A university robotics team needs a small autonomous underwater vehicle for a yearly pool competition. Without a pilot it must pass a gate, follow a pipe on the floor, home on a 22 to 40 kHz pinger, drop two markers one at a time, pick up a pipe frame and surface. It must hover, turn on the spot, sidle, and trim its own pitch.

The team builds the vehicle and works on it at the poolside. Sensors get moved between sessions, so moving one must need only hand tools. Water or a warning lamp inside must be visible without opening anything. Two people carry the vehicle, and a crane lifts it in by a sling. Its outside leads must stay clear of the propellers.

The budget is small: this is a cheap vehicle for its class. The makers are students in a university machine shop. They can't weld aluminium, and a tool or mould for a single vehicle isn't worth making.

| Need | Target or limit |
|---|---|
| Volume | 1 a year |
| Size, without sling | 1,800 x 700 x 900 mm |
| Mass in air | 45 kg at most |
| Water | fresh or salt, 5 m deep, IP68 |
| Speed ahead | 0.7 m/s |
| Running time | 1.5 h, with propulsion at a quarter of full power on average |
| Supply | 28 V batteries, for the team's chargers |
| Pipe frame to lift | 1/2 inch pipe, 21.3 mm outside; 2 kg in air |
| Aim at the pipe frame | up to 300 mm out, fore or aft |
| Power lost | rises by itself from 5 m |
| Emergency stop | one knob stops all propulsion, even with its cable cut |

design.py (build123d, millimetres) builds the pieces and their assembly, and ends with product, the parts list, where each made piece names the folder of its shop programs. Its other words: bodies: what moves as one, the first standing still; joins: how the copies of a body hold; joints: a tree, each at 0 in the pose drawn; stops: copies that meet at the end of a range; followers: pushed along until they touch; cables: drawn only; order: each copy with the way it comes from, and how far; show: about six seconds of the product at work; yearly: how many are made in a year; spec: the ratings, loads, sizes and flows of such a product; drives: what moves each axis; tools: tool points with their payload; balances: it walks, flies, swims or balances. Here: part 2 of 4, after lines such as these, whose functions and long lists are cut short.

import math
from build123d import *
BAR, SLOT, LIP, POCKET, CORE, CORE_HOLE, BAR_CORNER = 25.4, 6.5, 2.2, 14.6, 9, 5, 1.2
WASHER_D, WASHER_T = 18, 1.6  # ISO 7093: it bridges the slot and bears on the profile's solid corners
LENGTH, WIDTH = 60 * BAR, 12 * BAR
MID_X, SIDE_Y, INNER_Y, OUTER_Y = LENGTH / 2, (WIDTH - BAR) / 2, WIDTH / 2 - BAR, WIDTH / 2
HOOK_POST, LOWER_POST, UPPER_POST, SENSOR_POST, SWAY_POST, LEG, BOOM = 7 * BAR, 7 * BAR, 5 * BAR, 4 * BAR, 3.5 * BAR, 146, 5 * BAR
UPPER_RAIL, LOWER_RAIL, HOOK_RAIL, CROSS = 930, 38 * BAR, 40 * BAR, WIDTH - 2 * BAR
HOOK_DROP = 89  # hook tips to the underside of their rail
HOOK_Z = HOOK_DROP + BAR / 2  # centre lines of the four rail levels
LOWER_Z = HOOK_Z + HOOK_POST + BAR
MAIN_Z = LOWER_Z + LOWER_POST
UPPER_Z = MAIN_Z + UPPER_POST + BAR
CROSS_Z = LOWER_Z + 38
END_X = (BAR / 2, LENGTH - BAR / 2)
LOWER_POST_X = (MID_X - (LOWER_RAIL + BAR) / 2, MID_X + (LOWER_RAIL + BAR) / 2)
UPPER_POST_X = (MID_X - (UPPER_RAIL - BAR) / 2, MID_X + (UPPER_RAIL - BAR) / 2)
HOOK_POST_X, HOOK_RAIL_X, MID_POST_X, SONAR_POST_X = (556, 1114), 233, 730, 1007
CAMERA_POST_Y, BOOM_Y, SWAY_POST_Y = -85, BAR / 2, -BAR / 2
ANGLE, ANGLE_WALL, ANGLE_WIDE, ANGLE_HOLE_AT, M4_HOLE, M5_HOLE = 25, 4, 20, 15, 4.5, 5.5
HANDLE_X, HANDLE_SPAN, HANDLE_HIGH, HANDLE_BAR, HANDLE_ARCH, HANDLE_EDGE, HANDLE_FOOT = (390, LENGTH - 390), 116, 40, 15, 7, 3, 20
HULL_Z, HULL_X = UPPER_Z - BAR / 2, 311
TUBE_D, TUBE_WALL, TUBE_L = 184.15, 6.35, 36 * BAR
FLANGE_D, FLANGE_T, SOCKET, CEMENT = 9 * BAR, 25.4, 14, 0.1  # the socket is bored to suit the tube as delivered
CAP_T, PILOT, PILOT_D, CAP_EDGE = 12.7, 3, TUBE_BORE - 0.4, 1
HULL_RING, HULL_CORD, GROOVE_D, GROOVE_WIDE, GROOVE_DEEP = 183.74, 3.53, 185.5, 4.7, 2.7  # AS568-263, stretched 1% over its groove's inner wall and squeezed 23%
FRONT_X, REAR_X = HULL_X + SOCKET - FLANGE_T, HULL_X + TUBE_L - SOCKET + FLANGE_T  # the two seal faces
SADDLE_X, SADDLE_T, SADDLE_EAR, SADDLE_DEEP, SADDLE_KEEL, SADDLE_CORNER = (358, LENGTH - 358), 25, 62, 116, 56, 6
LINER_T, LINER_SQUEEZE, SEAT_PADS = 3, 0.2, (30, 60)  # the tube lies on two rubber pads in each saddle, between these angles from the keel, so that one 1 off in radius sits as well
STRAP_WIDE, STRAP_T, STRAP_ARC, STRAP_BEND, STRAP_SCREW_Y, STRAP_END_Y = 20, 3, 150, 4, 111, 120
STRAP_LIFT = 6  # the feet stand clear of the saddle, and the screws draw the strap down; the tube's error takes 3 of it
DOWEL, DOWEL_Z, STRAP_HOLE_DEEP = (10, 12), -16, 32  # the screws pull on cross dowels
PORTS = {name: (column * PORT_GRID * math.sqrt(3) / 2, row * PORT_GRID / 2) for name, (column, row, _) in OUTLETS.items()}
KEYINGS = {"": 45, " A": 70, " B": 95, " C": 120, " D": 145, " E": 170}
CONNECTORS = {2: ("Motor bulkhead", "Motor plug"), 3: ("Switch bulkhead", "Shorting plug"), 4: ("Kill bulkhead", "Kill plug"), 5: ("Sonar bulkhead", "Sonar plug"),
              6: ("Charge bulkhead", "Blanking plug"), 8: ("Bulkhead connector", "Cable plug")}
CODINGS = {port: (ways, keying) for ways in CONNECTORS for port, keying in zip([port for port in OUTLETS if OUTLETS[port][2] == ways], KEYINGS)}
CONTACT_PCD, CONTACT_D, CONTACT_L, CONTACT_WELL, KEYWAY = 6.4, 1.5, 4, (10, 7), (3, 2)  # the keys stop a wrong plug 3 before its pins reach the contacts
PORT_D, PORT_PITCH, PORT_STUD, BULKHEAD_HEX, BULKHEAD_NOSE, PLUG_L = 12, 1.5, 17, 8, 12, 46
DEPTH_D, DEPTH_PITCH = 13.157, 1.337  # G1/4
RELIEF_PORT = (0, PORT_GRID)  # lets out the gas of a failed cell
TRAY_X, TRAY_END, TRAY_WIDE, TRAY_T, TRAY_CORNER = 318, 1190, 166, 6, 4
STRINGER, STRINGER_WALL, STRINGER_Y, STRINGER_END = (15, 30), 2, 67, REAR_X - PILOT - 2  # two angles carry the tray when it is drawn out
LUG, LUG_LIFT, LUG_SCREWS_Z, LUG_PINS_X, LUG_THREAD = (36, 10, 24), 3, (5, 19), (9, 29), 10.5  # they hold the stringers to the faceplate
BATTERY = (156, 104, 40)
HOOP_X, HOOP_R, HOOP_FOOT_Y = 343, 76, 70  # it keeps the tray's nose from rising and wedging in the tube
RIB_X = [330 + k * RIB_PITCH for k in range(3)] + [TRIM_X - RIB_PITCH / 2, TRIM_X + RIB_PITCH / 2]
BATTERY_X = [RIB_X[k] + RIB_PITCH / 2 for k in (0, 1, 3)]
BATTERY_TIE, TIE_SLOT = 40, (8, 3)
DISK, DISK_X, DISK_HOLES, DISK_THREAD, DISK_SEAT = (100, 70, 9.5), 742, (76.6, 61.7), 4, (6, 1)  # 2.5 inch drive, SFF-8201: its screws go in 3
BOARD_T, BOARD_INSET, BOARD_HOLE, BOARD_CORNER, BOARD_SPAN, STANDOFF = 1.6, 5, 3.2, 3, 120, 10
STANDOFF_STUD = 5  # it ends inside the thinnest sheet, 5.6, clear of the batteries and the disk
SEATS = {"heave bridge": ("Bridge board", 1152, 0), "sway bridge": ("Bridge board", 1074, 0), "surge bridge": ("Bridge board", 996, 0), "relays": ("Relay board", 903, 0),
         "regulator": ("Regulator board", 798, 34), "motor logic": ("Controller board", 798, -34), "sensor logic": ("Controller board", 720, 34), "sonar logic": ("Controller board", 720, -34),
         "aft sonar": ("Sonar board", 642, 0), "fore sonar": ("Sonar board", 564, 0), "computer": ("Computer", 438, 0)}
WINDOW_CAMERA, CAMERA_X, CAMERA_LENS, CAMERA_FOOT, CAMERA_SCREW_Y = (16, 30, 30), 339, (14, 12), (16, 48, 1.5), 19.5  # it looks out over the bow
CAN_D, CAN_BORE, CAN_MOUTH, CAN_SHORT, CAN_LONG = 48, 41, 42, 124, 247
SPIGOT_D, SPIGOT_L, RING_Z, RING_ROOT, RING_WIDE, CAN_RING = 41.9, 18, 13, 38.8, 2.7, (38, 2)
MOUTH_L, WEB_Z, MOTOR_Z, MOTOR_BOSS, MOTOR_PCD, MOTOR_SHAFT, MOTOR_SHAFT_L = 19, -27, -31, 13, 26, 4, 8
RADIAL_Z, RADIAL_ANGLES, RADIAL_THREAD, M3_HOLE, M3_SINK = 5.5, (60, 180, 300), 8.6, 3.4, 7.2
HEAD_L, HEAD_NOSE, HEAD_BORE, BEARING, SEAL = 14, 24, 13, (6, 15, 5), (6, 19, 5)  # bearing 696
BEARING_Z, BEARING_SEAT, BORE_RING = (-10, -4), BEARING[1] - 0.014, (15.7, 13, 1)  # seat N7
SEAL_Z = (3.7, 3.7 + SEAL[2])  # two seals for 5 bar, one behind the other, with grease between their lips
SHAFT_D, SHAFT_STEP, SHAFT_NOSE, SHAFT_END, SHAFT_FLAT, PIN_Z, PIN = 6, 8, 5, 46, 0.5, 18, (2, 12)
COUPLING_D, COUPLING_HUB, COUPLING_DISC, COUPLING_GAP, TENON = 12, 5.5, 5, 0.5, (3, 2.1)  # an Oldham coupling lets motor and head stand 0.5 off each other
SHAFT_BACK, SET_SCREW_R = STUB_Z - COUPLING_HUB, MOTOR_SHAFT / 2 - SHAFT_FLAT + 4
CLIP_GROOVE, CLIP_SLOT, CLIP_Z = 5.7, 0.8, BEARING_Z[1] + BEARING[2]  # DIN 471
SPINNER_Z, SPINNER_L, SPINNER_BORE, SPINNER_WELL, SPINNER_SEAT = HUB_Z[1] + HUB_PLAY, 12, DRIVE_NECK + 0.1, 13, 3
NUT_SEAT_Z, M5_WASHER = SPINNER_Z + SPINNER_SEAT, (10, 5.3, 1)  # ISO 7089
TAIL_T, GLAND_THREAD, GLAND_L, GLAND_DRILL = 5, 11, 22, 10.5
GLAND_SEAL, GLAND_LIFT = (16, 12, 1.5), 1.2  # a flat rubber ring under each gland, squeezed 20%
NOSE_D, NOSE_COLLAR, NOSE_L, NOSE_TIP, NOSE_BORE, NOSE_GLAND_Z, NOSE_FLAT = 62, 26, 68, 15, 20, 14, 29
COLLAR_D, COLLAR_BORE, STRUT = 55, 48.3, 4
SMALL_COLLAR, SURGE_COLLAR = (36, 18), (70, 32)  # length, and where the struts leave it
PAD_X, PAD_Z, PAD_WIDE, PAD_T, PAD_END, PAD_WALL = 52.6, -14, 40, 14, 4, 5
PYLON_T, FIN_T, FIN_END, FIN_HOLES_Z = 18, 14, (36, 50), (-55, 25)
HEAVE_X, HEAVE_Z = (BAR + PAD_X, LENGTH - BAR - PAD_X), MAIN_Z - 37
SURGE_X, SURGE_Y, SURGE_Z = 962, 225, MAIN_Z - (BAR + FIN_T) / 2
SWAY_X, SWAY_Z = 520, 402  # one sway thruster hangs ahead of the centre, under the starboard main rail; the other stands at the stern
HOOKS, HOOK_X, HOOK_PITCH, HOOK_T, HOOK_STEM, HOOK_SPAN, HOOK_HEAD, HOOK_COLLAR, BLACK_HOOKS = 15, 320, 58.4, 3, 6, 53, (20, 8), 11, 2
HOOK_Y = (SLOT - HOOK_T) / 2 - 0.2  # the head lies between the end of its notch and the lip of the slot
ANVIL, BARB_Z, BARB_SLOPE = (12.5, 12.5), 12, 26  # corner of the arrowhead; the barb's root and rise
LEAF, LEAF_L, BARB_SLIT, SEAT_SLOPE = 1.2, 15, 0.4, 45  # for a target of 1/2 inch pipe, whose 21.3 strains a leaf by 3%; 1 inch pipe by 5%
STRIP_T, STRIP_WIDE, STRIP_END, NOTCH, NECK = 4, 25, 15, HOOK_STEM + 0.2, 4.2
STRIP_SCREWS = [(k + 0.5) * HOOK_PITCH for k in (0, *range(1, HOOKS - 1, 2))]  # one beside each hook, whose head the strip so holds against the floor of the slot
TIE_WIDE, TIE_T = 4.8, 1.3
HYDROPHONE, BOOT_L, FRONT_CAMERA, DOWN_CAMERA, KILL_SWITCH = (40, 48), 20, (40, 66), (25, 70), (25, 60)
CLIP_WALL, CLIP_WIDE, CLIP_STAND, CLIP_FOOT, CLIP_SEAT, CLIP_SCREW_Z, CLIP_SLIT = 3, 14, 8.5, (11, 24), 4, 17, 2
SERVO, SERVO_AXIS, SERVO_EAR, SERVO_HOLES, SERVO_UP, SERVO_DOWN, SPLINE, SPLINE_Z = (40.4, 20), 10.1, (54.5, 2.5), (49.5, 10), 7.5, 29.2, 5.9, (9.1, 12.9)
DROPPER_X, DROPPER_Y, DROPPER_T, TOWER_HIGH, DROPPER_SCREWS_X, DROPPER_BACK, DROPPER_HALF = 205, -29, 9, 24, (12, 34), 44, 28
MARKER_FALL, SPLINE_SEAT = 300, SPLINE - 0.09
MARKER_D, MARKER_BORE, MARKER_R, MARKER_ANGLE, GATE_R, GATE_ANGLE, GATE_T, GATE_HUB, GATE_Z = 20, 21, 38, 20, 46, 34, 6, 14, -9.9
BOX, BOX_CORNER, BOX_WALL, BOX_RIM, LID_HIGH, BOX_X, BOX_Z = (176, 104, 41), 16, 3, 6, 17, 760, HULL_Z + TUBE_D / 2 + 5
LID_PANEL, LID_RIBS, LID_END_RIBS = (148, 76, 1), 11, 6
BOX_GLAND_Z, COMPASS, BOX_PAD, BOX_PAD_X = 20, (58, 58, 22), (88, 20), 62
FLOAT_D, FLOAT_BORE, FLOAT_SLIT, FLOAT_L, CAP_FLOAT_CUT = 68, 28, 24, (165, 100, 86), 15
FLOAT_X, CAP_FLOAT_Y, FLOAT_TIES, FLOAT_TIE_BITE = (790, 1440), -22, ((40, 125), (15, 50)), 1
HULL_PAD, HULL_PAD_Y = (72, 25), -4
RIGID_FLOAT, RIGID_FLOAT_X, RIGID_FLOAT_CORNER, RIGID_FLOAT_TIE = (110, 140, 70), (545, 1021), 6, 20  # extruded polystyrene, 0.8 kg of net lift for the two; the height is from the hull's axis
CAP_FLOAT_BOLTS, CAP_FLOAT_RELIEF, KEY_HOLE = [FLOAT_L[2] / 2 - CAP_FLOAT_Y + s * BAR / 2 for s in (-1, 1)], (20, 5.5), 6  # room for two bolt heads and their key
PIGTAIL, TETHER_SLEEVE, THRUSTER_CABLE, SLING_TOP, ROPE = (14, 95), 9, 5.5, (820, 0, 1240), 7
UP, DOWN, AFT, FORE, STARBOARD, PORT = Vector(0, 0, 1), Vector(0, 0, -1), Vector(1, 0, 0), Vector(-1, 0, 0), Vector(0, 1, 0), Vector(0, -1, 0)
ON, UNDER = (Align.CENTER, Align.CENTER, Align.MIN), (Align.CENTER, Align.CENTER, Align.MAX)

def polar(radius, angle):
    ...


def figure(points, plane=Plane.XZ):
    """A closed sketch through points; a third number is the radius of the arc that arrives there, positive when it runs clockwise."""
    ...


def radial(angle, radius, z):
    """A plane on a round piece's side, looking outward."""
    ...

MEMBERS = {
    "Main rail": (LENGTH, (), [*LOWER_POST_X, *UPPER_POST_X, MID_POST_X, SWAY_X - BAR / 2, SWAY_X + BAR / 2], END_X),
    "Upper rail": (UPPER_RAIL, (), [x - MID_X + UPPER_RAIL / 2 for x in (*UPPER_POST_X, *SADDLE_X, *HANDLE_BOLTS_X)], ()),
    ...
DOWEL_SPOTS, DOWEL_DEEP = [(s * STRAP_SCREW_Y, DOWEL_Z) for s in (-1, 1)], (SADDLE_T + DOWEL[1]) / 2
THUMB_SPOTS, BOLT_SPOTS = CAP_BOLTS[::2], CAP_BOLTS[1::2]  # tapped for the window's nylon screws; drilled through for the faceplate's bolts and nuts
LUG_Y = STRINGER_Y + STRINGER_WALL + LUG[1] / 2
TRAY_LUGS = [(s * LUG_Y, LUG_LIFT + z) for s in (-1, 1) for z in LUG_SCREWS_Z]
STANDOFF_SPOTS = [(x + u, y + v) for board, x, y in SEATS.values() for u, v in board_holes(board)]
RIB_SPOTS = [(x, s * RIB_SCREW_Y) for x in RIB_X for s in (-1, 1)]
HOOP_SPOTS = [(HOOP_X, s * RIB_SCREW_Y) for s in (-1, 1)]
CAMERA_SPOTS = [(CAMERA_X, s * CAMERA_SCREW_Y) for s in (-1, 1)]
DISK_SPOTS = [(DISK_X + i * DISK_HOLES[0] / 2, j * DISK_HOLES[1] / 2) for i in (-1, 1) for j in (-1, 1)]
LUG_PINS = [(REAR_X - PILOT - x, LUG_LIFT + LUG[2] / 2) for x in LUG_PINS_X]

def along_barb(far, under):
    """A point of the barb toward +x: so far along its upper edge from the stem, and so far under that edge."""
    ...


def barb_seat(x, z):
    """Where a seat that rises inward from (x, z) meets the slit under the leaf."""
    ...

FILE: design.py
def hook_outline():
    stem, head, collar, under = HOOK_STEM / 2, HOOK_HEAD[0] / 2, HOOK_COLLAR / 2, HOOK_DROP - NECK
    barb = (HOOK_SPAN / 2 - along_barb(0, LEAF)[0]) / polar(1, BARB_SLOPE)[0]
    heel = [a + b for a, b in zip(ANVIL, polar(BARB_SLIT, 90 - SEAT_SLOPE))]
    half = [ANVIL, barb_seat(*ANVIL), along_barb(0, LEAF + BARB_SLIT), along_barb(0, LEAF), along_barb(LEAF_L, LEAF), along_barb(LEAF_L, LEAF + BARB_SLIT), barb_seat(*heel), tuple(heel),
            along_barb(barb, LEAF), along_barb(barb, 0), along_barb(0, 0),
            (stem, under - 4), (collar, under - 2), (collar, under), (stem, under), (stem, HOOK_DROP), (head, HOOK_DROP), (head, HOOK_DROP + HOOK_HEAD[1])]
    with BuildSketch() as outline:
        Polygon((0, 0), *half, *[(-u, v) for u, v in half[::-1]], align=None)
    return outline.sketch


def make_hook():
    """The vehicle sinks onto the target, whose bar folds two barbs up on their leaves. They spring back under it, and its weight seats their heels on the arrowheads.
    Between the tips of neighbours only the driver of the strip's screws passes. The neck sits in the strip, the head in the rail's slot."""
    with BuildPart() as hook:
        extrude(hook_outline(), amount=HOOK_T)
    return hook.part


def strip_outline():
    with BuildSketch() as outline:
        with Locations(((HOOKS - 1) * HOOK_PITCH / 2, 0)):
            RectangleRounded((HOOKS - 1) * HOOK_PITCH + 2 * STRIP_END, STRIP_WIDE, 2)
        with Locations(*[(k * HOOK_PITCH, HOOK_Y - HOOK_T / 2) for k in range(HOOKS)]):
            Rectangle(NOTCH, STRIP_WIDE, align=(Align.CENTER, Align.MIN), mode=Mode.SUBTRACT)
        with Locations(*[(x, 0) for x in STRIP_SCREWS]):
            Circle(M5_HOLE / 2, mode=Mode.SUBTRACT)
    return outline.sketch


def make_hook_strip():
    with BuildPart() as strip:
        extrude(strip_outline(), amount=STRIP_T)
    return strip.part


def clip_lug(d):
    return d / 2 + CLIP_WALL + 4


def make_clip(d):
    """Slit collar for a round sensor along z; its foot lies on the profile at -x."""
    stand = d / 2 + CLIP_STAND
    with BuildPart() as clip:
        with BuildSketch(Plane.XY.offset(-CLIP_WIDE / 2)):
            Circle(d / 2 + CLIP_WALL)
            with Locations((-stand, 0)):
                Rectangle(stand, 16, align=(Align.MIN, Align.CENTER))
            with Locations((-2, 0)):
                Rectangle(16, clip_lug(d) + 4, align=(Align.CENTER, Align.MIN))
            Circle(d / 2, mode=Mode.SUBTRACT)
            with Locations((1, 0)):
                Rectangle(CLIP_SLIT, d, align=(Align.CENTER, Align.MIN), mode=Mode.SUBTRACT)
        extrude(amount=CLIP_WIDE)
        with BuildSketch(Plane.XY.offset(-CLIP_WIDE / 2)):  # the foot, hollowed to clear the sensor
            with Locations((-stand, 0)):
                Rectangle(*CLIP_FOOT, align=(Align.MIN, Align.CENTER))
            Circle(d / 2 + 0.5, mode=Mode.SUBTRACT)
        extrude(amount=CLIP_WIDE / 2 + CLIP_SCREW_Z + 10)
        with Locations(Plane((CLIP_FOOT[0] - stand, 0, CLIP_SCREW_Z), z_dir=AFT)):
            CounterBoreHole(M5_HOLE / 2, 10.5 / 2, CLIP_FOOT[0] - CLIP_SEAT, CLIP_FOOT[0])
        with Locations(Plane((6, clip_lug(d), 0), z_dir=AFT)):
            Hole(3.2 / 2, 5)
            Hole(2.3 / 2, 16)
    return clip.part


MARKER_SPOTS = [polar(MARKER_R, 180 + s * MARKER_ANGLE) for s in (1, -1)]
SERVO_SPOTS = [(SERVO[0] / 2 - SERVO_AXIS + i * SERVO_HOLES[0] / 2, j * SERVO_HOLES[1] / 2) for i in (-1, 1) for j in (-1, 1)]
DROPPER_SPOTS = [(x, BOOM_Y - DROPPER_Y) for x in DROPPER_SCREWS_X]
TOWER_X = (MARKER_SPOTS[0][0] - 16, MARKER_SPOTS[0][0] + 16)


def dropper_outline():
    with BuildSketch() as outline:
        Polygon((TOWER_X[0], -DROPPER_HALF), (DROPPER_BACK, -DROPPER_HALF), (DROPPER_BACK, BOOM_Y - DROPPER_Y + 10), (0, BOOM_Y - DROPPER_Y + 10), (0, DROPPER_HALF), (TOWER_X[0], DROPPER_HALF), align=None)
        fillet(outline.vertices(), 6)
    return outline.sketch


def servo_window():
    with BuildSketch() as window:
        with Locations((SERVO[0] / 2 - SERVO_AXIS, 0)):
            RectangleRounded(SERVO[0] + 1.2, SERVO[1] + 1.2, 2.6)
    return window.sketch


def make_dropper_body():
    """The servo stands head down in the floor; the two markers wait in the tower, on the gate."""
    with BuildPart() as body:
        extrude(dropper_outline(), amount=-DROPPER_T)
        extrude(dropper_outline(), amount=TOWER_HIGH)
        with Locations((TOWER_X[1], 0, 0)):
            Box(200, 200, TOWER_HIGH, align=(Align.MIN, Align.CENTER, Align.MIN), mode=Mode.SUBTRACT)
        extrude(servo_window(), amount=-DROPPER_T, mode=Mode.SUBTRACT)
        for spots, d in ((MARKER_SPOTS, MARKER_BORE), (SERVO_SPOTS, 3), (DROPPER_SPOTS, M5_HOLE)):
            with Locations(*spots):
                Hole(d / 2)
    return body.part


def gate_outline():
    with BuildSketch() as outline:
        add(figure([(4, 0), polar(GATE_R, 180 - GATE_ANGLE), (*polar(GATE_R, 180 + GATE_ANGLE), -GATE_R)], Plane.XY))
        fillet(outline.vertices().filter_by_position(Axis.X, -GATE_R, -GATE_R / 2), 2)
        Circle(GATE_HUB / 2)
        fillet([v for v in outline.vertices().filter_by_position(Axis.X, -GATE_HUB / 2, 0) if v.Y], 4)
    return outline.sketch


def make_marker_gate():
    with BuildPart() as gate:
        extrude(gate_outline(), amount=-GATE_T)
        Hole(SPLINE_SEAT / 2, SPLINE_Z[1] + GATE_Z)
        Hole(M3_HOLE / 2)
    return gate.part


def make_float(length):
    """A length of pool noodle along z, slit toward +x to spring over a rail."""
    with BuildPart() as noodle:
        with BuildSketch():
            Circle(FLOAT_D / 2)
            Circle(FLOAT_BORE / 2, mode=Mode.SUBTRACT)
            Rectangle(FLOAT_D, FLOAT_SLIT, align=(Align.MIN, Align.CENTER), mode=Mode.SUBTRACT)
        extrude(amount=length)
    return noodle.part


def make_cap_float():
    """A slice off the side of the noodle."""
    with BuildPart() as noodle:
        with BuildSketch():
            Circle(FLOAT_D / 2)
            with Locations((-CAP_FLOAT_CUT, 0)):
                Rectangle(FLOAT_D, FLOAT_D, align=(Align.MIN, Align.CENTER), mode=Mode.SUBTRACT)
        extrude(amount=FLOAT_L[2])
        flat = Plane((-CAP_FLOAT_CUT, 0, 0), x_dir=UP, z_dir=AFT)
        with BuildSketch(flat):
            SlotCenterPoint((FLOAT_L[2], 0), (CAP_FLOAT_BOLTS[0], 0), CAP_FLOAT_RELIEF[0])
        extrude(amount=-CAP_FLOAT_RELIEF[1], mode=Mode.SUBTRACT)
        with Locations(*[flat.location * Pos(z, 0) for z in CAP_FLOAT_BOLTS]):
            Hole(KEY_HOLE / 2)
    return noodle.part


def box_pad_outline():
    with BuildSketch() as outline:
        with Locations((0, BOX_Z - HULL_Z)):
            Rectangle(BOX_PAD[0], 22, align=(Align.CENTER, Align.MAX))
        Circle(TUBE_D / 2, mode=Mode.SUBTRACT)
    return outline.sketch


def make_box_pad():
    with BuildPart() as pad:
        extrude(box_pad_outline(), amount=BOX_PAD[1])
    return pad.part


def hull_pad_outline():
    with BuildSketch() as outline:
        Circle(FLANGE_D / 2)
        with Locations((HULL_PAD_Y, 0)):
            Rectangle(HULL_PAD[0], FLANGE_D, align=(Align.CENTER, Align.MIN), mode=Mode.INTERSECT)
        Circle(TUBE_D / 2, mode=Mode.SUBTRACT)
    return outline.sketch


def make_hull_pad():
    with BuildPart() as pad:
        extrude(hull_pad_outline(), amount=HULL_PAD[1])
    return pad.part


def rigid_float_outline():
    with BuildSketch() as outline:
        Rectangle(*RIGID_FLOAT[:2], align=(Align.CENTER, Align.MIN))
        fillet(outline.vertices().group_by(Axis.Y)[-1], RIGID_FLOAT_CORNER)
        Circle(TUBE_D / 2, mode=Mode.SUBTRACT)
    return outline.sketch


def make_rigid_float():
    """It sits on top of the hull, and lifts the pipe frame's weight in water."""
    with BuildPart() as block:
        extrude(rigid_float_outline(), amount=RIGID_FLOAT[2])
    return block.part


# ---------------------------------------------------------------- bought parts

def make_screw(kind, d, length):
    """Socket screw: "cap" ISO 4762, "button" ISO 7380, "sunk" ISO 10642 or "set" ISO 4026."""
    r, key = d / 2, {3: 2, 4: 2.5, 5: 3, 6: 4}[d]
    if kind == "cap":
        wide, key = {3: (5.5, 2.5), 5: (8.5, 4), 6: (10, 5)}[d]
        head = [(r, 0), (wide / 2, 0), (wide / 2, 0.9 * d), (0.45 * wide, d)]
    elif kind == "button":
        wide = {3: 5.7, 4: 7.6, 5: 9.5, 6: 10.5}[d]
        head = [(r, 0), (wide / 2, 0), (wide / 2, 0.08 * d), (0.42 * d, 0.55 * d, -0.8 * d)]
    elif kind == "sunk":
        head = [(r, -0.62 * d), (1.12 * d, 0)]
    else:
        head, key = [(r, 0)], 1.5
    top = head[-1][1]
    with BuildPart() as screw:
        revolve(figure([(0, -length), (0.38 * d, -length), (r, 0.12 * d - length), *head, (0, top)]), Axis.Z)
        with BuildSketch(Plane.XY.offset(top)):
            RegularPolygon(key / 2, 6, major_radius=False)
        extrude(amount=-0.38 * d, mode=Mode.SUBTRACT)
    return screw.part


def make_tapping_screw():
    with BuildPart() as screw:
        revolve(figure([(0, -13), (0.3, -13), (1.45, -10.7), (1.45, 0), (2.75, 0), (2.75, 1.3), (1.8, 2.4), (0, 2.4)]), Axis.Z)
        with Locations((0, 0, 2.4)):
            Box(3, 0.7, 1.3, align=UNDER, mode=Mode.SUBTRACT)
            Box(0.7, 3, 1.3, align=UNDER, mode=Mode.SUBTRACT)
    return screw.part


def make_thumb_screw():
    with BuildPart() as screw:
        revolve(figure([(0, -25), (2.4, -25), (3, -24.4), (3, 0), (8, 0), (8, 6), (7, 7), (0, 7)]), Axis.Z)
        with PolarLocations(8.4, 12):
            Cylinder(1, 7, align=ON, mode=Mode.SUBTRACT)
    return screw.part


def make_lock_nut(d):
    flats, high, top = {5: (8, 4.7, 6.2), 6: (10, 5.2, 7)}[d]
    with BuildPart() as nut:
        with BuildSketch():
            RegularPolygon(flats / 2, 6, major_radius=False)
        extrude(amount=high)
        Cylinder(0.46 * flats, top, align=ON)
        Hole(d / 2)
    return nut.part


def make_slot_nut():
    """Bears on the underside of the lips at z = 0; the slot runs along x."""
    half = [(3.4, -4), (5.3, -2.1), (5.3, 0), (3.1, 0), (3.1, 1)]
    with BuildPart() as nut:
        extrude(figure(half + [(-u, v) for u, v in half[::-1]], Plane.YZ), amount=8, both=True)
        Hole(5 / 2)
    return nut.part


def make_sleeve(outside, bore, length):
    """Spacers, washers, bearing rings and pins, from z = 0 up."""
    with BuildPart() as sleeve:
        Cylinder(outside / 2, length, align=ON)
        if bore:
            Hole(bore / 2)
    return sleeve.part


def make_cross_dowel():
    """It lies along x, with its thread along z."""
    with BuildPart() as dowel:
        Cylinder(DOWEL[0] / 2, DOWEL[1], rotation=(0, 90, 0))
        Hole(5 / 2)
        with Locations((DOWEL[1] / 2, 0, 0)):
            Box(3, 1.2, DOWEL[0], mode=Mode.SUBTRACT)  # screwdriver slot
    return dowel.part


def make_o_ring(bore, cord):
    with BuildPart() as ring:
        Torus((bore + cord) / 2, cord / 2)
    return ring.part


def make_shaft_seal():
    r, room, w = SEAL[0] / 2, (SEAL[1] - SEAL[0]) / 2, SEAL[2]
    ring = [(0.93, 0), (1, 0.1), (1, 0.9), (0.93, 1), (0.76, 1), (0.72, 0.95), (0.72, 0.28)]
    lip = [(0.3, 0.28), (0.25, 0.42), (0.3, 0.56), (0.4, 0.62), (0.4, 0.72), (0.36, 0.88), (0.3, 0.95), (0.23, 0.95), (0, 0.72), (0.205, 0.28), (0.22, 0)]
    with BuildPart() as seal:
        revolve(figure([(r + a * room, b * w) for a, b in ring] + [(r + a * w, b * w) for a, b in lip]), Axis.Z)
    return seal.part


def make_shaft_circlip():
    inner = CLIP_GROOVE / 2
    with BuildPart() as ring:
        with BuildSketch():
            with Locations((0, 0.26)):
                Circle(inner + 1.04)
            with Locations((-1.95, -0.6 * inner), (1.95, -0.6 * inner)):
                Rectangle(2.4, inner + 2.7, align=(Align.CENTER, Align.MAX))
            Circle(inner + 2.7, mode=Mode.INTERSECT)
            Circle(inner, mode=Mode.SUBTRACT)
            Rectangle(1.5, 3 * inner, align=(Align.CENTER, Align.MAX), mode=Mode.SUBTRACT)
            with Locations((-1.95, -3.9), (1.95, -3.9)):
                Circle(0.6, mode=Mode.SUBTRACT)
        extrude(amount=0.7)
    return ring.part


def make_bore_ring():
    with BuildPart() as ring:
        add(make_sleeve(*BORE_RING))
        Box(3, BORE_RING[0], 3, align=(Align.CENTER, Align.MAX, Align.CENTER), mode=Mode.SUBTRACT)
    return ring.part


def make_motor_stator(size):
    """Front face at z = 0, with its pilot boss and two M3 holes; two tags at the back."""
    d, length = size
    with BuildPart() as stator:
        Cylinder(d / 2, length, align=UNDER)
        chamfer(stator.edges().filter_by(GeomType.CIRCLE), 0.5)
        Cylinder(MOTOR_BOSS / 2, 2, align=ON)
        with Locations((0, 0, 2)):
            Hole(MOTOR_SHAFT / 2 + 0.05, 14)
        with Locations((0, 0, -12)):
            Cylinder(0.3 * d + 0.3, length - 20, align=UNDER, mode=Mode.SUBTRACT)
        with Locations((0, MOTOR_PCD / 2, 0), (0, -MOTOR_PCD / 2, 0)):
            Hole(3 / 2, 6)
        with Locations((3, 0, -length), (-3, 0, -length)):
            Box(0.5, 2.8, 4, align=UNDER)
    return stator.part


def make_motor_rotor(size):
    d, length = size
    with BuildPart() as rotor:
        with Locations((0, 0, -12.1)):
            Cylinder(0.3 * d, length - 20.2, align=UNDER)
            Cylinder(MOTOR_SHAFT / 2, 12.1 + MOTOR_SHAFT_L, align=ON)
        with Locations((MOTOR_SHAFT / 2 - SHAFT_FLAT, 0, 2.5)):
            Box(2, MOTOR_SHAFT, MOTOR_SHAFT_L, align=(Align.MIN, Align.CENTER, Align.MIN), mode=Mode.SUBTRACT)  # flat for the set screw
    return rotor.part


def make_coupling_hub():
    """Its face lies on z = 0, with the tenon along x above it and the set screw's hole toward +x."""
    with BuildPart() as hub:
        Box(COUPLING_D, *TENON, align=ON)
        Cylinder(COUPLING_D / 2, TENON[1], align=ON, mode=Mode.INTERSECT)
        Cylinder(COUPLING_D / 2, COUPLING_HUB, align=UNDER)
        Hole(MOTOR_SHAFT / 2)
        with Locations(radial(0, COUPLING_D / 2, -COUPLING_HUB / 2)):
            Hole(3 / 2, COUPLING_D / 2)
    return hub.part


def make_coupling_disc():
    with BuildPart() as disc:
        Cylinder(COUPLING_D / 2, COUPLING_DISC, align=ON)
        Box(COUPLING_D + 1, *TENON, align=ON, mode=Mode.SUBTRACT)
        with Locations((0, 0, COUPLING_DISC)):
            Box(TENON[0], COUPLING_D + 1, TENON[1], align=UNDER, mode=Mode.SUBTRACT)
    return disc.part


def hex_fitting(flats, hexagon, stud_d, stud_l, top):
    """A hexagon on z = 0 with a threaded stud below it and a turned outline above it."""
    with BuildPart() as fitting:
        with BuildSketch():
            RegularPolygon(flats / 2, 6, major_radius=False)
        extrude(amount=hexagon)
        Cylinder(stud_d / 2, stud_l, align=UNDER)
        revolve(figure([(0, hexagon), *top]), Axis.Z)
    return fitting.part


def make_gland():
    with BuildPart() as gland:
        add(hex_fitting(15, 3.5, PORT_D, 8, [(6, 3.5), (6, 5.5), (8.35, 5.5), (8.35, 16), (6, GLAND_L, -9), (0, GLAND_L)]))
        Hole(6.5 / 2)
    return gland.part


def make_bulkhead(contacts, keying):
    nose = BULKHEAD_HEX + BULKHEAD_NOSE
    with BuildPart() as bulkhead:
        add(hex_fitting(17, BULKHEAD_HEX, PORT_D, PORT_STUD, [(8, BULKHEAD_HEX), (8, nose), (0, nose)]))
        with Locations((0, 0, nose)):
            Hole(CONTACT_WELL[0] / 2, CONTACT_WELL[1])
            with PolarLocations(CONTACT_PCD / 2, contacts, 90 / contacts):
                Hole(CONTACT_D / 2 + 0.05, CONTACT_WELL[1] + CONTACT_L)
            with PolarLocations(CONTACT_WELL[0] / 2, 2, 0, KEYINGS[keying], endpoint=True):
                Box(*KEYWAY, CONTACT_WELL[1], align=UNDER, mode=Mode.SUBTRACT)
    return bulkhead.part


def make_relief_valve():
    with BuildPart() as valve:
        add(hex_fitting(17, 6, PORT_D, PORT_STUD, [(7, 6), (7, 13), (6, 14), (0, 14)]))
    return valve.part


def make_plug(contacts, keying):
    floor, nose = BULKHEAD_NOSE - 1, CONTACT_WELL[1] - 0.5
    with BuildPart() as plug:
        revolve(figure([(8, 0), (10, 0), (10, 20), (7.5, 22), (7.5, 30), (4.5, PLUG_L), (0, PLUG_L), (0, floor), (8, floor)]), Axis.Z)
        with Locations((0, 0, floor)):
            Cylinder(CONTACT_WELL[0] / 2 - 0.1, nose, align=UNDER)
            with PolarLocations(CONTACT_PCD / 2, contacts, 90 / contacts):
                Cylinder(CONTACT_D / 2, nose + CONTACT_L, align=UNDER)
            with PolarLocations(CONTACT_WELL[0] / 2, 2, 0, KEYINGS[keying], endpoint=True):
                Box(KEYWAY[0] - 0.4, KEYWAY[1] - 0.2, nose, align=UNDER)  # keys
    return plug.part


def make_depth_sensor():
    with BuildPart() as sensor:
        add(hex_fitting(19, 10, DEPTH_D, PORT_STUD, [(8, 10), (8, 16), (0, 16)]))
        with Locations((0, 0, 16)):
            Hole(2, 6)
    return sensor.part


def make_standoff():
    d, pitch, stud, flats = 3, 0.5, STANDOFF_STUD, 5.5
    with BuildPart() as standoff:
        Cylinder(0.59 * flats, STANDOFF, align=ON)
        chamfer(standoff.edges().filter_by(GeomType.CIRCLE), 0.08 * flats)
        with BuildSketch():
            RegularPolygon(flats / 2, 6, major_radius=False, rotation=30)
        extrude(amount=STANDOFF, mode=Mode.INTERSECT)
        with Locations((0, 0, STANDOFF)):
            Cylinder(d / 2, 2 * d, align=UNDER, mode=Mode.SUBTRACT)
        Cylinder(d / 2 - 0.65 * pitch, 1.5 * pitch, align=UNDER)  # undercut
        with Locations((0, 0, -1.5 * pitch)):
            Cylinder(d / 2, stud - 1.5 * pitch, align=UNDER)
        chamfer(standoff.edges().group_by(Axis.Z)[0], 0.6 * pitch)
    return standoff.part


def make_hydrophone():
    r, h = HYDROPHONE[0] / 2, HYDROPHONE[1] / 2
    with BuildPart() as body:
        revolve(figure([(0, -h), (r - 9, -h), (r, 9 - h, -9), (r, h - 4), (r - 4, h, -4), (0, h)]), Axis.Z)
    return body.part


def make_hydrophone_boot():
    h = HYDROPHONE[1] / 2
    with BuildPart() as boot:
        revolve(figure([(0, h), (11, h), (10, h + 7), (4, h + BOOT_L), (0, h + BOOT_L)]), Axis.Z)
    return boot.part


def make_camera(size):
    """Sealed bullet camera that looks toward -z through a recessed port."""
    r, h = size[0] / 2, size[1] / 2
    with BuildPart() as camera:
        revolve(figure([(0, 3 - h), (r - 4, 3 - h), (r - 3, -h), (r - 1, -h), (r, 1 - h), (r, h - 8), (r - 4, h - 4, -4), (5, h - 4), (4, h), (0, h)]), Axis.Z)
    return camera.part


def make_kill_switch():
    with BuildPart() as body:
        Cylinder(KILL_SWITCH[0] / 2, KILL_SWITCH[1])
        chamfer(body.edges().filter_by(GeomType.CIRCLE), 1.5)
        with Locations((0, 0, KILL_SWITCH[1] / 2)):
            Hole(5.1, 8)
        with Locations((0, 0, KILL_SWITCH[1] / 2 - 8)):
            Cylinder(7.1, 9, align=UNDER, mode=Mode.SUBTRACT)
    return body.part


def make_kill_knob():
    top = KILL_SWITCH[1] / 2
    with BuildPart() as knob:
        revolve(figure([(0, top - 11), (7, top - 11), (7, top - 8), (5, top - 8), (5, top + 8), (17, top + 8), (17, top + 16), (0, top + 22, -28)]), Axis.Z)
    return knob.part


def make_pigtail():
    r, length = PIGTAIL[0] / 2, PIGTAIL[1]
    with BuildPart() as plug:
        revolve(figure([(0, 0), (r - 3, 0), (r, 10), (r, length - 18), (3.5, length), (0, length)]), Axis.Z)
    return plug.part


def make_servo_case():
    """Head down: the ears lie on z = 0 and the output points to -z."""
    middle = SERVO[0] / 2 - SERVO_AXIS
    with BuildPart() as case:
        with BuildSketch(Plane.XY.offset(-SERVO_UP)):
            with Locations((middle, 0)):
                RectangleRounded(*SERVO, 1)
        extrude(amount=SERVO_UP + SERVO_DOWN)
        with BuildSketch():
            with Locations((middle, 0)):
                RectangleRounded(SERVO_EAR[0], SERVO[1], 1.6)
            with Locations(*SERVO_SPOTS):
                Circle(3.6 / 2, mode=Mode.SUBTRACT)
        extrude(amount=SERVO_EAR[1])
        Cylinder(6.5, SPLINE_Z[0], align=UNDER)
        with Locations(Plane((0, 0, -SPLINE_Z[0]), z_dir=DOWN)):
            Hole(SPLINE / 2 + 0.1, 4)
    return case.part


def make_servo_output():
    with BuildPart() as output:
        with Locations((0, 0, -SPLINE_Z[1])):
            Cylinder(SPLINE / 2, SPLINE_Z[1] - SPLINE_Z[0] + 4, align=ON)
            Cylinder(3 / 2, 6, align=ON, mode=Mode.SUBTRACT)
    return output.part


def make_marker():
    with BuildPart() as ball:
        Sphere(MARKER_D / 2)
    return ball.part


def make_box():
    long, wide, high = BOX
    with BuildPart() as box:
        with BuildSketch():
            RectangleRounded(long, wide, BOX_CORNER)
        extrude(amount=high)
        fillet(box.edges().group_by(Axis.Z)[0], 5)
        with BuildSketch(Plane.XY.offset(high)):
            RectangleRounded(long + 2 * BOX_RIM, wide + 2 * BOX_RIM, BOX_CORNER + BOX_RIM)
        extrude(amount=-4)
        with BuildSketch(Plane.XY.offset(BOX_WALL)):
            RectangleRounded(long - 2 * BOX_WALL, wide - 2 * BOX_WALL, BOX_CORNER - BOX_WALL)
        extrude(amount=high, mode=Mode.SUBTRACT)
        with Locations(Plane((-long / 2, 0, BOX_GLAND_Z), z_dir=FORE)):
            Hole(PORT_D / 2, BOX_WALL + 1)
    return box.part


def make_box_lid():
    long, wide, _ = BOX
    with BuildPart() as lid:
        with BuildSketch():
            RectangleRounded(long, wide, BOX_CORNER)
        extrude(amount=LID_HIGH)
        fillet(lid.edges().group_by(Axis.Z)[-1], 6)
        with BuildSketch():
            RectangleRounded(long + 2 * BOX_RIM, wide + 2 * BOX_RIM, BOX_CORNER + BOX_RIM)
        extrude(amount=5)
        with GridLocations((long - 2 * BOX_CORNER) / LID_RIBS, wide + BOX_RIM - 2, LID_RIBS - 1, 2):
            Box(4, BOX_RIM + 1, 10, align=ON)  # ribs along the rim
        with GridLocations(long + BOX_RIM - 2, (wide - 2 * BOX_CORNER) / LID_END_RIBS, 2, LID_END_RIBS):
            Box(BOX_RIM + 1, 4, 10, align=ON)  # and across its ends
        with BuildSketch(Plane.XY.offset(LID_HIGH)):  # two sunk panels, with a rib between them
            RectangleRounded(*LID_PANEL[:2], 6)
            Rectangle(8, wide, mode=Mode.SUBTRACT)
        extrude(amount=-LID_PANEL[2], mode=Mode.SUBTRACT)
        with Locations((25, -wide / 2 - BOX_RIM - 1.5, 7)):
            Box(16, 3, 16, align=UNDER)  # latch
        with BuildSketch():
            RectangleRounded(long - 2 * BOX_WALL, wide - 2 * BOX_WALL, BOX_CORNER - BOX_WALL)
        extrude(amount=LID_HIGH - BOX_WALL, mode=Mode.SUBTRACT)
    return lid.part


def make_compass():
    with BuildPart() as unit:
        Box(*COMPASS, align=ON)
        fillet(unit.edges().filter_by(Axis.Z), 5)
    return unit.part


def make_gland_nut():
    with BuildPart() as nut:
        with BuildSketch():
            RegularPolygon(15 / 2, 6, major_radius=False)
            Circle(PORT_D / 2, mode=Mode.SUBTRACT)
        extrude(amount=2.8)
    return nut.part


def tie_band(circles, more):
    """The shortest loop round circles (x, y, radius), given anticlockwise, each grown by more."""
    pairs = list(zip(circles, circles[1:] + circles[:1]))
    normals = [math.degrees(math.atan2(by - ay, bx - ax) - math.acos((ar - br) / math.hypot(bx - ax, by - ay))) for (ax, ay, ar), (bx, by, br) in pairs]
    with BuildSketch() as band:
        with BuildLine():
            for k, ((ax, ay, ar), (bx, by, br)) in enumerate(pairs):
                arc = CenterArc((ax, ay), ar + more, normals[k - 1], (normals[k] - normals[k - 1]) % 360)
                Line(arc @ 1, Vector(bx, by) + Vector(polar(br + more, normals[k])))
        make_face()
    return band.sketch


def make_tie(name):
    """Cable tie about z, drawn tight and trimmed."""
    x, y, r = TIES[name][0]
    with BuildPart() as tie:
        extrude(tie_band(TIES[name], TIE_T), amount=TIE_WIDE / 2, both=True)
        with Locations((x - 2, y + r, 0)):
            Box(7, 5, 7.5, align=(Align.CENTER, Align.MIN, Align.CENTER))
        extrude(tie_band(TIES[name], 0), amount=TIE_WIDE, both=True, mode=Mode.SUBTRACT)
    return tie.part


def make_float_tie():
    """Drawn tight, it bites into the foam and presses that on the rail."""
    r = FLOAT_D / 2 - FLOAT_TIE_BITE
    with BuildPart() as tie:
        Cylinder(r + TIE_T, TIE_WIDE)
        with Locations((r, 0, 0)):
            Box(5, 7, 7.5, align=(Align.MIN, Align.CENTER, Align.CENTER))
        Hole(r)
    return tie.part


def corners(x0, x1, y0, y1, r=BAR_CORNER):
    """The four corner circles of a rectangle, from the top right."""
    return [(x1 - r, y1 - r, r), (x0 + r, y1 - r, r), (x0 + r, y0 + r, r), (x1 - r, y0 + r, r)]


HALF, BUNDLE, TWO_LAYERS = BAR / 2, 7, 10.5
LID_Z = BOX_Z + BOX[2]

TIES = {
    "Strip tie": [*corners(-HALF, HALF, -HALF, HALF)[:2], *corners(-HALF, HALF, -HALF - STRIP_T, HALF, 0.1)[2:]],
    "Bundle tie": corners(-HALF - BUNDLE - 0.5, HALF, -HALF, HALF),
    "Lead tie": corners(-HALF - TWO_LAYERS, HALF, -HALF, HALF),
    "Loom tie": corners(-HALF - TWO_LAYERS, HALF, -HALF, HALF),
    "Pigtail tie": [(0, HALF + PIGTAIL[0] / 2, PIGTAIL[0] / 2), *[corners(-HALF, HALF, -HALF, HALF)[k] for k in (1, 2, 3, 0)]],
    "Tether tie": [(0, HALF + TETHER_SLEEVE / 2, TETHER_SLEEVE / 2), *[corners(-HALF, HALF, -HALF, HALF)[k] for k in (1, 2, 3, 0)]],
    "Leg tie": corners(-BAR - THRUSTER_CABLE - 0.4, BAR, -HALF, HALF),
    "Battery tie": [*corners(-BATTERY[1] / 2, BATTERY[1] / 2, -TRAY_T, 0, 0.1)[:2], *corners(-BATTERY[1] / 2, BATTERY[1] / 2, -TRAY_T - BATTERY[2], 0, 6)[2:]],
    "Foam tie": [*corners(-RIGID_FLOAT[0] / 2, RIGID_FLOAT[0] / 2, 0, RIGID_FLOAT[1], RIGID_FLOAT_CORNER)[:2], (0, 0, TUBE_D / 2)],
    "Box tie": [*corners(-BOX[1] / 2, BOX[1] / 2, 0, LID_Z + LID_HIGH - HULL_Z, 6)[:2], (0.1 - BOX[1] / 2 - BOX_RIM, LID_Z + 4.9 - HULL_Z, 0.1), (0, 0, TUBE_D / 2), (BOX[1] / 2 + BOX_RIM - 0.1, LID_Z + 4.9 - HULL_Z, 0.1)],
}


# ---------------------------------------------------------------- assembly, in the order of the work
# Screws in metal go in with medium threadlocker: the frame's M6 at 3.5 N m, those of the nut bars at 2 N m, those of the hull's straps in turn to 0.3 N m (300 N each).
# The propellers' nuts take 1.2 N m, on a greased cone. Screws in or through acrylic go in dry, at 1 N m at most.

places, joins, order, slotted = {}, [], [], {}
bodies, joints, drives, falling = {"frame": []}, [], [], []


def at(origin, z=UP, x=None):
    return Plane(origin, x_dir=x, z_dir=z).location


def point(place, *xyz):
    return (place * Pos(*xyz)).position


def heading(place, way):
    return point(place, *way) - place.position


def on_x(y, z, *xs):
    return [(x, y, z) for x in xs]


def on_z(x, y, *zs):
    return [(x, y, z) for z in zs]


def numbers(vector):
    return [round(v, 4) for v in vector]


def new(piece, place):
    places.setdefault(piece, []).append(place)
    return f"{piece}-{len(places[piece])}"


def bring(steps, copies, way, travel, beyond=None):
    """They come from way; beyond is a further move, where that alone doesn't lead out of the frame."""
    steps.append({"put": copies, "path": [numbers(way * travel), numbers(beyond)]} if beyond else {"put": copies, "from": numbers(way), "travel": travel})


def fit(steps, piece, place, way, travel, beyond=None):
    """One copy, brought in from way."""
    copy = new(piece, place)
    bring(steps, [copy], way, travel, beyond)
    return copy


def screw(steps, piece, spots, way, travel=None, beyond=None):
    """Screws or nuts with their bearing faces at spots, driven from way."""
    copies = [new(piece, at(spot, way)) for spot in spots]
    bring(steps, copies, way, travel or int(piece.rpartition("x")[2]) + 4, beyond)
    return copies


def aside(steps, name, built, way, travel, beyond=None):
    """What was built on the bench goes in as one."""
    steps.append({"group": name, "steps": built})
    bring(steps, ["@" + name], way, travel, beyond)


def tie(steps, piece, place, *held):
    copy = new(piece, place)
    steps.append({"put": [copy], "in_place": "tied"})
    joins.extend([copy, other, "tie"] for other in held)


def gland(steps, spot, way):
    """A cable gland on its sealing ring, which lies at spot."""
    screw(steps, "Gland seal", [spot], way, 10)
    screw(steps, "Cable gland", [Vector(spot) + way * GLAND_LIFT], way, 12)


def member(piece, origin, along, way, travel=40, loaded=False):
    """A frame member. One that is loaded takes its T-nuts from the end before it goes in."""
    copy = new(piece, at(origin, AFT if along == UP else UP, along))
    if loaded:
        slotted[copy] = {"put": [], "from": numbers(along), "travel": MEMBERS[piece][0]}
        aside(order, copy + " with nuts", [{"put": [copy]}, slotted[copy]], way, travel)
    else:
        bring(order, [copy], way, travel)
    return copy


def slot_screw(piece, holder, spots, normal, thick, travel=None, beyond=None):
    """Screws through a plate of that thickness into T-nuts; spots lie on the face of the member."""
    for spot in spots:
        slotted[holder]["put"].append(new("T-nut", at(Vector(spot) - normal * LIP, normal, Vector(slotted[holder]["from"]))))
    screw(order, piece, [Vector(spot) + normal * thick for spot in spots], normal, travel, beyond)


def washed(piece, spots, way, travel=None, beyond=None):
    """Screws or nuts on large washers, which lie at spots."""
    screw(order, "Large washer M6", spots, way, travel or int(piece.rpartition("x")[2]) + 4, beyond)
    screw(order, piece, [Vector(spot) + way * WASHER_T for spot in spots], way, travel, beyond)


def bolt(spots, way):
    """Frame bolts through a member, whose centre line passes through spots, into the tapped end of another."""
    washed("Button screw M6x40", [Vector(spot) + way * HALF for spot in spots], way)


def brace(corner, u, first, v, second):
    """A corner bracket with one leg along u on the first member, one along v on the second."""
    corner = Vector(corner)
    fit(order, "Corner bracket", at(corner, u.cross(v), u), (u + v).normalized(), 30)
    slot_screw("Button screw M5x10", first, [corner + u * ANGLE_HOLE_AT], v, ANGLE_WALL)
    slot_screw("Button screw M5x10", second, [corner + v * ANGLE_HOLE_AT], u, ANGLE_WALL)


# Main level
main = {-1: member("Main rail", (0, -SIDE_Y, MAIN_Z), AFT, PORT, loaded=True)}
end_cross = [member("End cross", (x, -INNER_Y, MAIN_Z), STARBOARD, STARBOARD) for x in END_X]
bolt([(x, -SIDE_Y, MAIN_Z) for x in END_X], PORT)
main[1] = member("Main rail", (0, SIDE_Y, MAIN_Z), AFT, STARBOARD, loaded=True)
bolt([(x, SIDE_Y, MAIN_Z) for x in END_X], STARBOARD)
legs = []
for x in END_X:
    for y in (-HALF, HALF):
        legs.append(member("Thruster leg", (x, y, MAIN_Z - HALF - LEG), UP, DOWN, LEG + 10))
        bolt([(x, y, MAIN_Z)], UP)

# Lower level
lower_post, lower_rail, lower_cross = {}, {}, []
for side in (-1, 1):
    y = side * SIDE_Y
    for end, x in enumerate(LOWER_POST_X):
        lower_post[end, side] = member("Lower post", (x, y, LOWER_Z - HALF), UP, DOWN, loaded=True)
        bolt([(x, y, MAIN_Z)], UP)
    lower_rail[side] = member("Lower rail", (LOWER_POST_X[0] + HALF, y, LOWER_Z), AFT, DOWN, loaded=side < 0)
    bolt([(LOWER_POST_X[0], y, LOWER_Z)], FORE)
    bolt([(LOWER_POST_X[1], y, LOWER_Z)], AFT)
for end, (piece, x) in enumerate(zip(("Front cross", "Rear cross"), LOWER_POST_X)):
    lower_cross.append(member(piece, (x, -INNER_Y, CROSS_Z), STARBOARD, DOWN, 80, loaded=True))
    for side in (-1, 1):
        bolt([(x, side * SIDE_Y, CROSS_Z)], STARBOARD * side)
        brace((x, side * INNER_Y, CROSS_Z - HALF), PORT * side, lower_cross[end], DOWN, lower_post[end, side])
mid_post = member("Mid post", (MID_POST_X, -SIDE_Y, LOWER_Z + HALF), UP, PORT, loaded=True)
bolt([(MID_POST_X, -SIDE_Y, MAIN_Z)], UP)
bolt([(MID_POST_X, -SIDE_Y, LOWER_Z)], DOWN)
brace((MID_POST_X - HALF, -SIDE_Y, LOWER_Z + HALF), FORE, lower_rail[-1], UP, mid_post)
boom = member("Boom", (LOWER_POST_X[0] - HALF - BOOM, BOOM_Y, CROSS_Z), AFT, DOWN, 80, loaded=True)
bolt([(LOWER_POST_X[0], BOOM_Y, CROSS_Z)], AFT)
camera_post = member("Sensor post", (LOWER_POST_X[0], CAMERA_POST_Y, CROSS_Z - HALF - SENSOR_POST), UP, DOWN, loaded=True)
bolt([(LOWER_POST_X[0], CAMERA_POST_Y, CROSS_Z)], UP)
sonar_post = member("Sensor post", (SONAR_POST_X, -SIDE_Y, LOWER_Z - HALF - SENSOR_POST), UP, DOWN, loaded=True)
bolt([(SONAR_POST_X, -SIDE_Y, LOWER_Z)], UP)
sway_post = member("Sway post", (LOWER_POST_X[1], SWAY_POST_Y, CROSS_Z + HALF), UP, UP, 160)
bolt([(LOWER_POST_X[1], SWAY_POST_Y, CROSS_Z)], DOWN)

# Hook rails
hook_rail = {}
for side in (-1, 1):
    y = side * SIDE_Y
    posts = [member("Hook post", (x, y, HOOK_Z + HALF), UP, DOWN, loaded=True) for x in HOOK_POST_X]
    bolt([(x, y, LOWER_Z) for x in HOOK_POST_X], UP)
    hook_rail[side] = member("Hook rail", (HOOK_RAIL_X, y, HOOK_Z), AFT, DOWN, loaded=True)
    for x, way, post in zip(HOOK_POST_X, (AFT, FORE), posts):
        brace(Vector(x, y, HOOK_Z + HALF) + way * HALF, way, hook_rail[side], UP, post)

# Upper level, with saddles and handles
upper_post, upper_rail = {}, {}
for side in (-1, 1):
    y = side * SIDE_Y
    for end, x in enumerate(UPPER_POST_X):
        upper_post[end, side] = member("Upper post", (x, y, MAIN_Z + HALF), UP, UP, loaded=(end, side) == (1, 1))
        bolt([(x, y, MAIN_Z)], DOWN)
    upper_rail[side] = member("Upper rail", (MID_X - UPPER_RAIL / 2, y, UPPER_Z), AFT, UP)
    bolt([(x, y, UPPER_Z) for x in UPPER_POST_X], UP)
for x, piece in zip(SADDLE_X, ("Saddle", "Blue saddle")):
    fit(order, piece, at((x, 0, HULL_Z), AFT, STARBOARD), PORT, WIDTH + 10)
    bring(order, [new("Cross dowel", at((x, y, HULL_Z + z), UP, AFT)) for y, z in DOWEL_SPOTS], AFT, SADDLE_T)
    washed("Cap screw M6x100", [(x, s * SIDE_Y, UPPER_Z + HALF) for s in (-1, 1)], UP)
    for side in (-1, 1):
        washed("Lock nut M6", [(x, side * SIDE_Y, HULL_Z - SADDLE_EAR)], DOWN, 16, STARBOARD * side * 40)
for x in HANDLE_X:
    for y in (-SIDE_Y, SIDE_Y):
        feet = [Vector(x + s * HANDLE_SPAN / 2, y, UPPER_Z + HALF) for s in (-1, 1)]
        bring(order, [new("Handle foot", at(foot)) for foot in feet], UP, 30)
        fit(order, "Handle", at((x, y, UPPER_Z + HALF + HANDLE_FOOT), PORT, AFT), UP, 30)
        washed("Button screw M6x60", [foot + DOWN * BAR for foot in feet], DOWN)


def thruster(name, place, surge=0):
    """Builds a thruster on the bench, and gives its steps. surge: 0 for a small one, else the hand of its propeller."""
    steps, drive, spindle, plug, tail, duct, hub = [], [], [], [], [], [], []
    kind, length = ("Surge", CAN_LONG) if surge else ("Small", CAN_SHORT)
    x, y, z = (heading(place, way) for way in (AFT, STARBOARD, UP))
    level, square = lambda height: place * Pos(0, 0, height), place * Rot(0, 0, 90)  # the coupling sets the propeller's shaft square to the motor's

    fit(steps, f"{kind} can", place, z, 10)
    stator, rotor = new(f"{kind} motor stator", level(MOTOR_Z)), new(f"{kind} motor rotor", level(MOTOR_Z))
    drive.append({"put": [stator, rotor]})
    motor_hub = MOTOR_Z + MOTOR_SHAFT_L  # flush with the end of the motor's shaft
    turning = [rotor, fit(drive, "Coupling hub", level(motor_hub), z, 10), *screw(drive, "Set screw M3x4", [point(place, SET_SCREW_R, 0, motor_hub - COUPLING_HUB / 2)], x)]
    aside(steps, f"{name} motor", drive, -z, length + 50)
    screw(steps, "Cap screw M3x8", [point(place, 0, s * MOTOR_PCD / 2, WEB_Z) for s in (-1, 1)], z, 40)
    turning.append(fit(steps, "Coupling disc", level(motor_hub + COUPLING_GAP), z, 30))

    # The shaft is located in the head alone, and its hub's tenon enters the disc as the head goes in
    head = fit(plug, "Thruster head", place, z, 10)
    fit(plug, "Can O-ring", level(-RING_Z), -z, 10)
    # The first bearing is pressed on the bare shaft by its inner ring, and with it into the head by its outer ring, through a tube.
    # The second follows under a tube that bears on both its rings, while head and shaft stand on a stepped anvil: no force passes through the balls
    shaft = fit(spindle, "Propeller shaft", square, z, 10)
    bearings = [[new(f"Bearing {ring} ring", level(height)) for ring in ("inner", "outer")] for height in BEARING_Z]
    bring(spindle, bearings[0], z, 60)
    turning += [shaft, fit(spindle, "Coupling hub", at(point(place, 0, 0, SHAFT_BACK), -z, y), -z, 10)]
    turning += screw(spindle, "Set screw M3x4", [point(square, SET_SCREW_R, 0, SHAFT_BACK + COUPLING_HUB / 2)], y)
    aside(plug, f"{name} shaft", spindle, z, 40)
    fit(plug, "Bore ring", level(BEARING_Z[1] - BORE_RING[2]), z, 60)
    bring(plug, bearings[1], z, 60)
    for inner_ring, outer_ring in bearings:
        turning.append(inner_ring)
        joins.extend([[outer_ring, head, "press"], [inner_ring, shaft, "press"]])  # the inner rings are a push fit, held by shoulder and circlip
    turning.append(fit(plug, "Shaft circlip", level(CLIP_Z), z, 45))
    joins.extend([fit(plug, "Shaft seal", level(height), z, 45), head, "press"] for height in SEAL_Z)
    pin = fit(plug, "Drive pin", at(point(square, -PIN[1] / 2, 0, PIN_Z), y), y, 30)
    joins.append([pin, shaft, "press"])
    aside(steps, f"{name} head", plug, z, 30)

    if surge:
        fit(steps, "Surge nozzle", place, z, SURGE_COLLAR[0] + SHAFT_END + 5)
    else:
        fit(duct, "Small nozzle", place, z, 10)
        fit(duct, "Nut bar", at(point(place, PAD_X - PAD_WALL, 0, PAD_Z), x, y), y, PAD_WIDE + 5)
        aside(steps, f"{name} nozzle", duct, z, SMALL_COLLAR[0] + SHAFT_END + 5)
    for angle in RADIAL_ANGLES:
        screw(steps, "Button screw M3x12", [point(place, *polar(COLLAR_D / 2 - 0.4, angle), -RADIAL_Z)], heading(place, (*polar(1, angle), 0)))
    propeller = fit(hub, {0: "Small propeller", 1: "Right propeller", -1: "Left propeller"}[surge], square, z, 10)
    sleeve = fit(hub, "Drive sleeve", square, -z, 25)
    joins.append([sleeve, propeller, "glue"])
    aside(steps, f"{name} propeller", hub, z, 50)
    turning += [pin, propeller, sleeve, fit(steps, "Spinner", level(SPINNER_Z), z, 30), fit(steps, "Washer M5", level(NUT_SEAT_Z), z, 28)]
    turning += screw(steps, "Lock nut M5", [point(place, 0, 0, NUT_SEAT_Z + M5_WASHER[2])], z, 28)

    fit(tail, "Nose cone" if surge else "Tail cap", level(-length), z, 10)
    fit(tail, "Can O-ring", level(RING_Z - length), z, 10)
    gland(tail, point(place, NOSE_FLAT, 0, -length - NOSE_GLAND_Z) if surge else point(place, 0, 0, -length - TAIL_T), x if surge else -z)
    aside(steps, f"{name} tail", tail, -z, 25)
    for angle in RADIAL_ANGLES:
        screw(steps, "Sunk screw M3x10", [point(place, *polar(CAN_D / 2 - M3_SINK / 2 + 3.36, angle), RADIAL_Z - length)], heading(place, (*polar(1, angle), 0)))

    bodies[name] = turning
    joints.append({"name": name, "type": "hinge", "on": "frame", "moves": name, "at": numbers(place.position), "axis": numbers(z)})
    rated, peak, rpm = (0.36, 0.45, 3000) if surge else (0.16, 0.2, 3500)  # three quarters of the motor's watts reach the shaft
    drives.append({"joint": name, "by": [stator, rotor], "rated": rated, "peak": peak, "speed": 6 * rpm})
    return steps


THRUSTERS = {
    "bow heave": at((HEAVE_X[0], 0, HEAVE_Z), UP, FORE),
    "stern heave": at((HEAVE_X[1], 0, HEAVE_Z), UP, AFT),
    "aft sway": at((LOWER_POST_X[1] - HALF - PAD_X, SWAY_POST_Y - PAD_Z, SWAY_Z), STARBOARD, AFT),
    "mid sway": at((SWAY_X, SIDE_Y - PAD_Z, MAIN_Z - HALF - PAD_X), STARBOARD, UP),
    "port surge": at((SURGE_X, -SURGE_Y, SURGE_Z), AFT, STARBOARD),
    "starboard surge": at((SURGE_X, SURGE_Y, SURGE_Z), AFT, PORT),
}
for name, way in (("bow heave", UP), ("stern heave", UP), ("aft sway", STARBOARD), ("mid sway", STARBOARD)):
    place = THRUSTERS[name]
    aside(order, f"{name} thruster", thruster(name, place), heading(place, FORE), 10, way * 340)
    washed("Button screw M5x40", [point(place, PAD_X + BAR, s * HALF, PAD_Z) for s in (-1, 1)], heading(place, AFT))
for name, side in (("port surge", -1), ("starboard surge", 1)):
    aside(order, f"{name} thruster", thruster(name, THRUSTERS[name], side), STARBOARD * side, 80)
    slot_screw("Button screw M5x20", main[side], [(SURGE_X + z, side * SIDE_Y, MAIN_Z - HALF) for z in FIN_HOLES_Z], DOWN, FIN_T, 90, STARBOARD * side * 170)

# Hull
steps, axis = [], lambda x, y=0, z=0: Vector(x, y, HULL_Z + z)
tube = fit(steps, "Hull tube", at(axis(HULL_X), AFT), AFT, 10)
for x, way in ((FRONT_X, FORE), (REAR_X, AFT)):
    joins.append([fit(steps, "Hull flange", at(axis(x), way, STARBOARD), way, 30), tube, "glue"])
    fit(steps, "Hull O-ring", at(axis(x) - way * (GROOVE_DEEP - HULL_CORD / 2), way), way, 10)
joins.append([fit(steps, "Hull key", at(axis(SADDLE_X[0], 0, -TUBE_D / 2), PORT, AFT), DOWN, 20), tube, "glue"])
for x in SADDLE_X:
    for side in (-1, 1):
        way = Vector(0, *polar(1, side * sum(SEAT_PADS) / 2 - 90))
        joins.append([fit(steps, "Saddle pad", at(axis(x), way, way.cross(AFT)), way, 20), tube, "glue"])  # no adhesive holds on the saddle's HDPE
aside(order, "hull", steps, UP, 220)
for k, x in enumerate(SADDLE_X, 1):
    steps, place = [], at(axis(x), UP, STARBOARD)
    strap, liner = fit(steps, "Hull strap", place, UP, 10), fit(steps, "Strap liner", place, DOWN, 110)
    aside(order, f"strap {k}", steps, UP, 120)
    feet = [axis(x, y, STRAP_LIFT + STRAP_T) for y, _ in DOWEL_SPOTS]
    screw(order, "Washer M5", feet, UP, 40)
    screw(order, "Button screw M5x35", [foot + UP * M5_WASHER[2] for foot in feet], UP)
    joins.extend([[liner, strap, "glue"], [liner, tube, "clamp"]])

# The tray is wired on the bench, on the faceplate, and slides in from the stern. It comes out only for repairs: the batteries are charged through their own port
steps = []
tray = fit(steps, "Tray", at(axis(0)), UP, 10)
bring(steps, [new("Tray rib", at(axis(x), AFT, STARBOARD)) for x in RIB_X], DOWN, 20)
for piece, side in (("Port stringer", -1), ("Starboard stringer", 1)):
    fit(steps, piece, at(axis(0, side * STRINGER_Y), UP, AFT * side), UP, 20)
screw(steps, "Button screw M4x16", [axis(x, y, STRINGER_WALL) for x, y in RIB_SPOTS], UP)
fit(steps, "Window camera", at(axis(CAMERA_X), UP, AFT), UP, 20)
screw(steps, "Button screw M3x6", [axis(x, y, CAMERA_FOOT[2]) for x, y in CAMERA_SPOTS], UP)
fit(steps, "Tray hoop", at(axis(HOOP_X), AFT, STARBOARD), UP, 40)
screw(steps, "Button screw M4x16", [axis(x, y, -TRAY_T) for x, y in HOOP_SPOTS], DOWN)
fit(steps, "Hard drive", at(axis(DISK_X, 0, -TRAY_T), UP, AFT), DOWN, 20)
screw(steps, "Button screw M3x8", [axis(x, y, -DISK_SEAT[1]) for x, y in DISK_SPOTS], UP)
for x in BATTERY_X:
    battery = fit(steps, "Battery", at(axis(x, 0, -TRAY_T), UP, AFT), DOWN, 90)
    for s in (-1, 1):
        tie(steps, "Battery tie", at(axis(x + s * BATTERY_TIE), AFT, STARBOARD), battery, tray)
screw(steps, "Standoff", [axis(x, y) for x, y in STANDOFF_SPOTS], UP, 10)
bring(steps, [new(board, at(axis(x, y, STANDOFF), UP, AFT)) for board, x, y in SEATS.values()], UP, 40)
screw(steps, "Button screw M3x6", [axis(x, y, STANDOFF + BOARD_T) for x, y in STANDOFF_SPOTS], UP)
plate, outside = [], REAR_X + CAP_T
fit(plate, "Faceplate", at(axis(REAR_X), AFT, STARBOARD), AFT, 20)
bring(plate, [new("Tray lug", at(axis(REAR_X - PILOT, s * LUG_Y, LUG_LIFT), UP, FORE)) for s in (-1, 1)], FORE, 20)
screw(plate, "Cap screw M5x45", [axis(REAR_X - PILOT - LUG[0], y, z) for y, z in TRAY_LUGS], FORE)
screw(plate, "Depth sensor", [axis(outside)], AFT, 22)
screw(plate, "Relief valve", [axis(outside, *RELIEF_PORT)], AFT, 22)
for port, (ways, keying) in CODINGS.items():
    screw(plate, CONNECTORS[ways][0] + keying, [axis(outside, *PORTS[port])], AFT, 22)
aside(steps, "faceplate", plate, AFT, 60)
for side in (-1, 1):
    screw(steps, "Button screw M5x12", [axis(x, side * STRINGER_Y, z) for x, z in LUG_PINS], PORT * side)
aside(order, "electronics", steps, AFT, 940)
screw(order, "Cap screw M6x50", [axis(outside, y, z) for y, z in BOLT_SPOTS], AFT)
for y, z in BOLT_SPOTS:
    washed("Lock nut M6", [axis(REAR_X - FLANGE_T, y, z)], FORE, 14, UP * 150 if z > -1 else STARBOARD * math.copysign(150, y))
for port, (ways, keying) in CODINGS.items():
    screw(order, CONNECTORS[ways][1] + keying, [axis(outside + BULKHEAD_HEX + 1, *PORTS[port])], AFT, 16)
fit(order, "Window", at(axis(FRONT_X), FORE, PORT), FORE, 60)
screw(order, "Thumb screw M6x25", [axis(FRONT_X - CAP_T, y, z) for y, z in THUMB_SPOTS], FORE)
joins.append([fit(order, "Hull pad", at(axis(REAR_X - FLANGE_T - HULL_PAD[1]), AFT, STARBOARD), UP, 40), tube, "glue"])

# Marker dropper
steps, dropper = [], at((DROPPER_X, DROPPER_Y, CROSS_Z - HALF), UP, AFT)
fit(steps, "Dropper body", dropper, UP, 10)
servo = [new("Servo case", dropper), new("Servo output", dropper)]
bring(steps, servo, UP, 40)
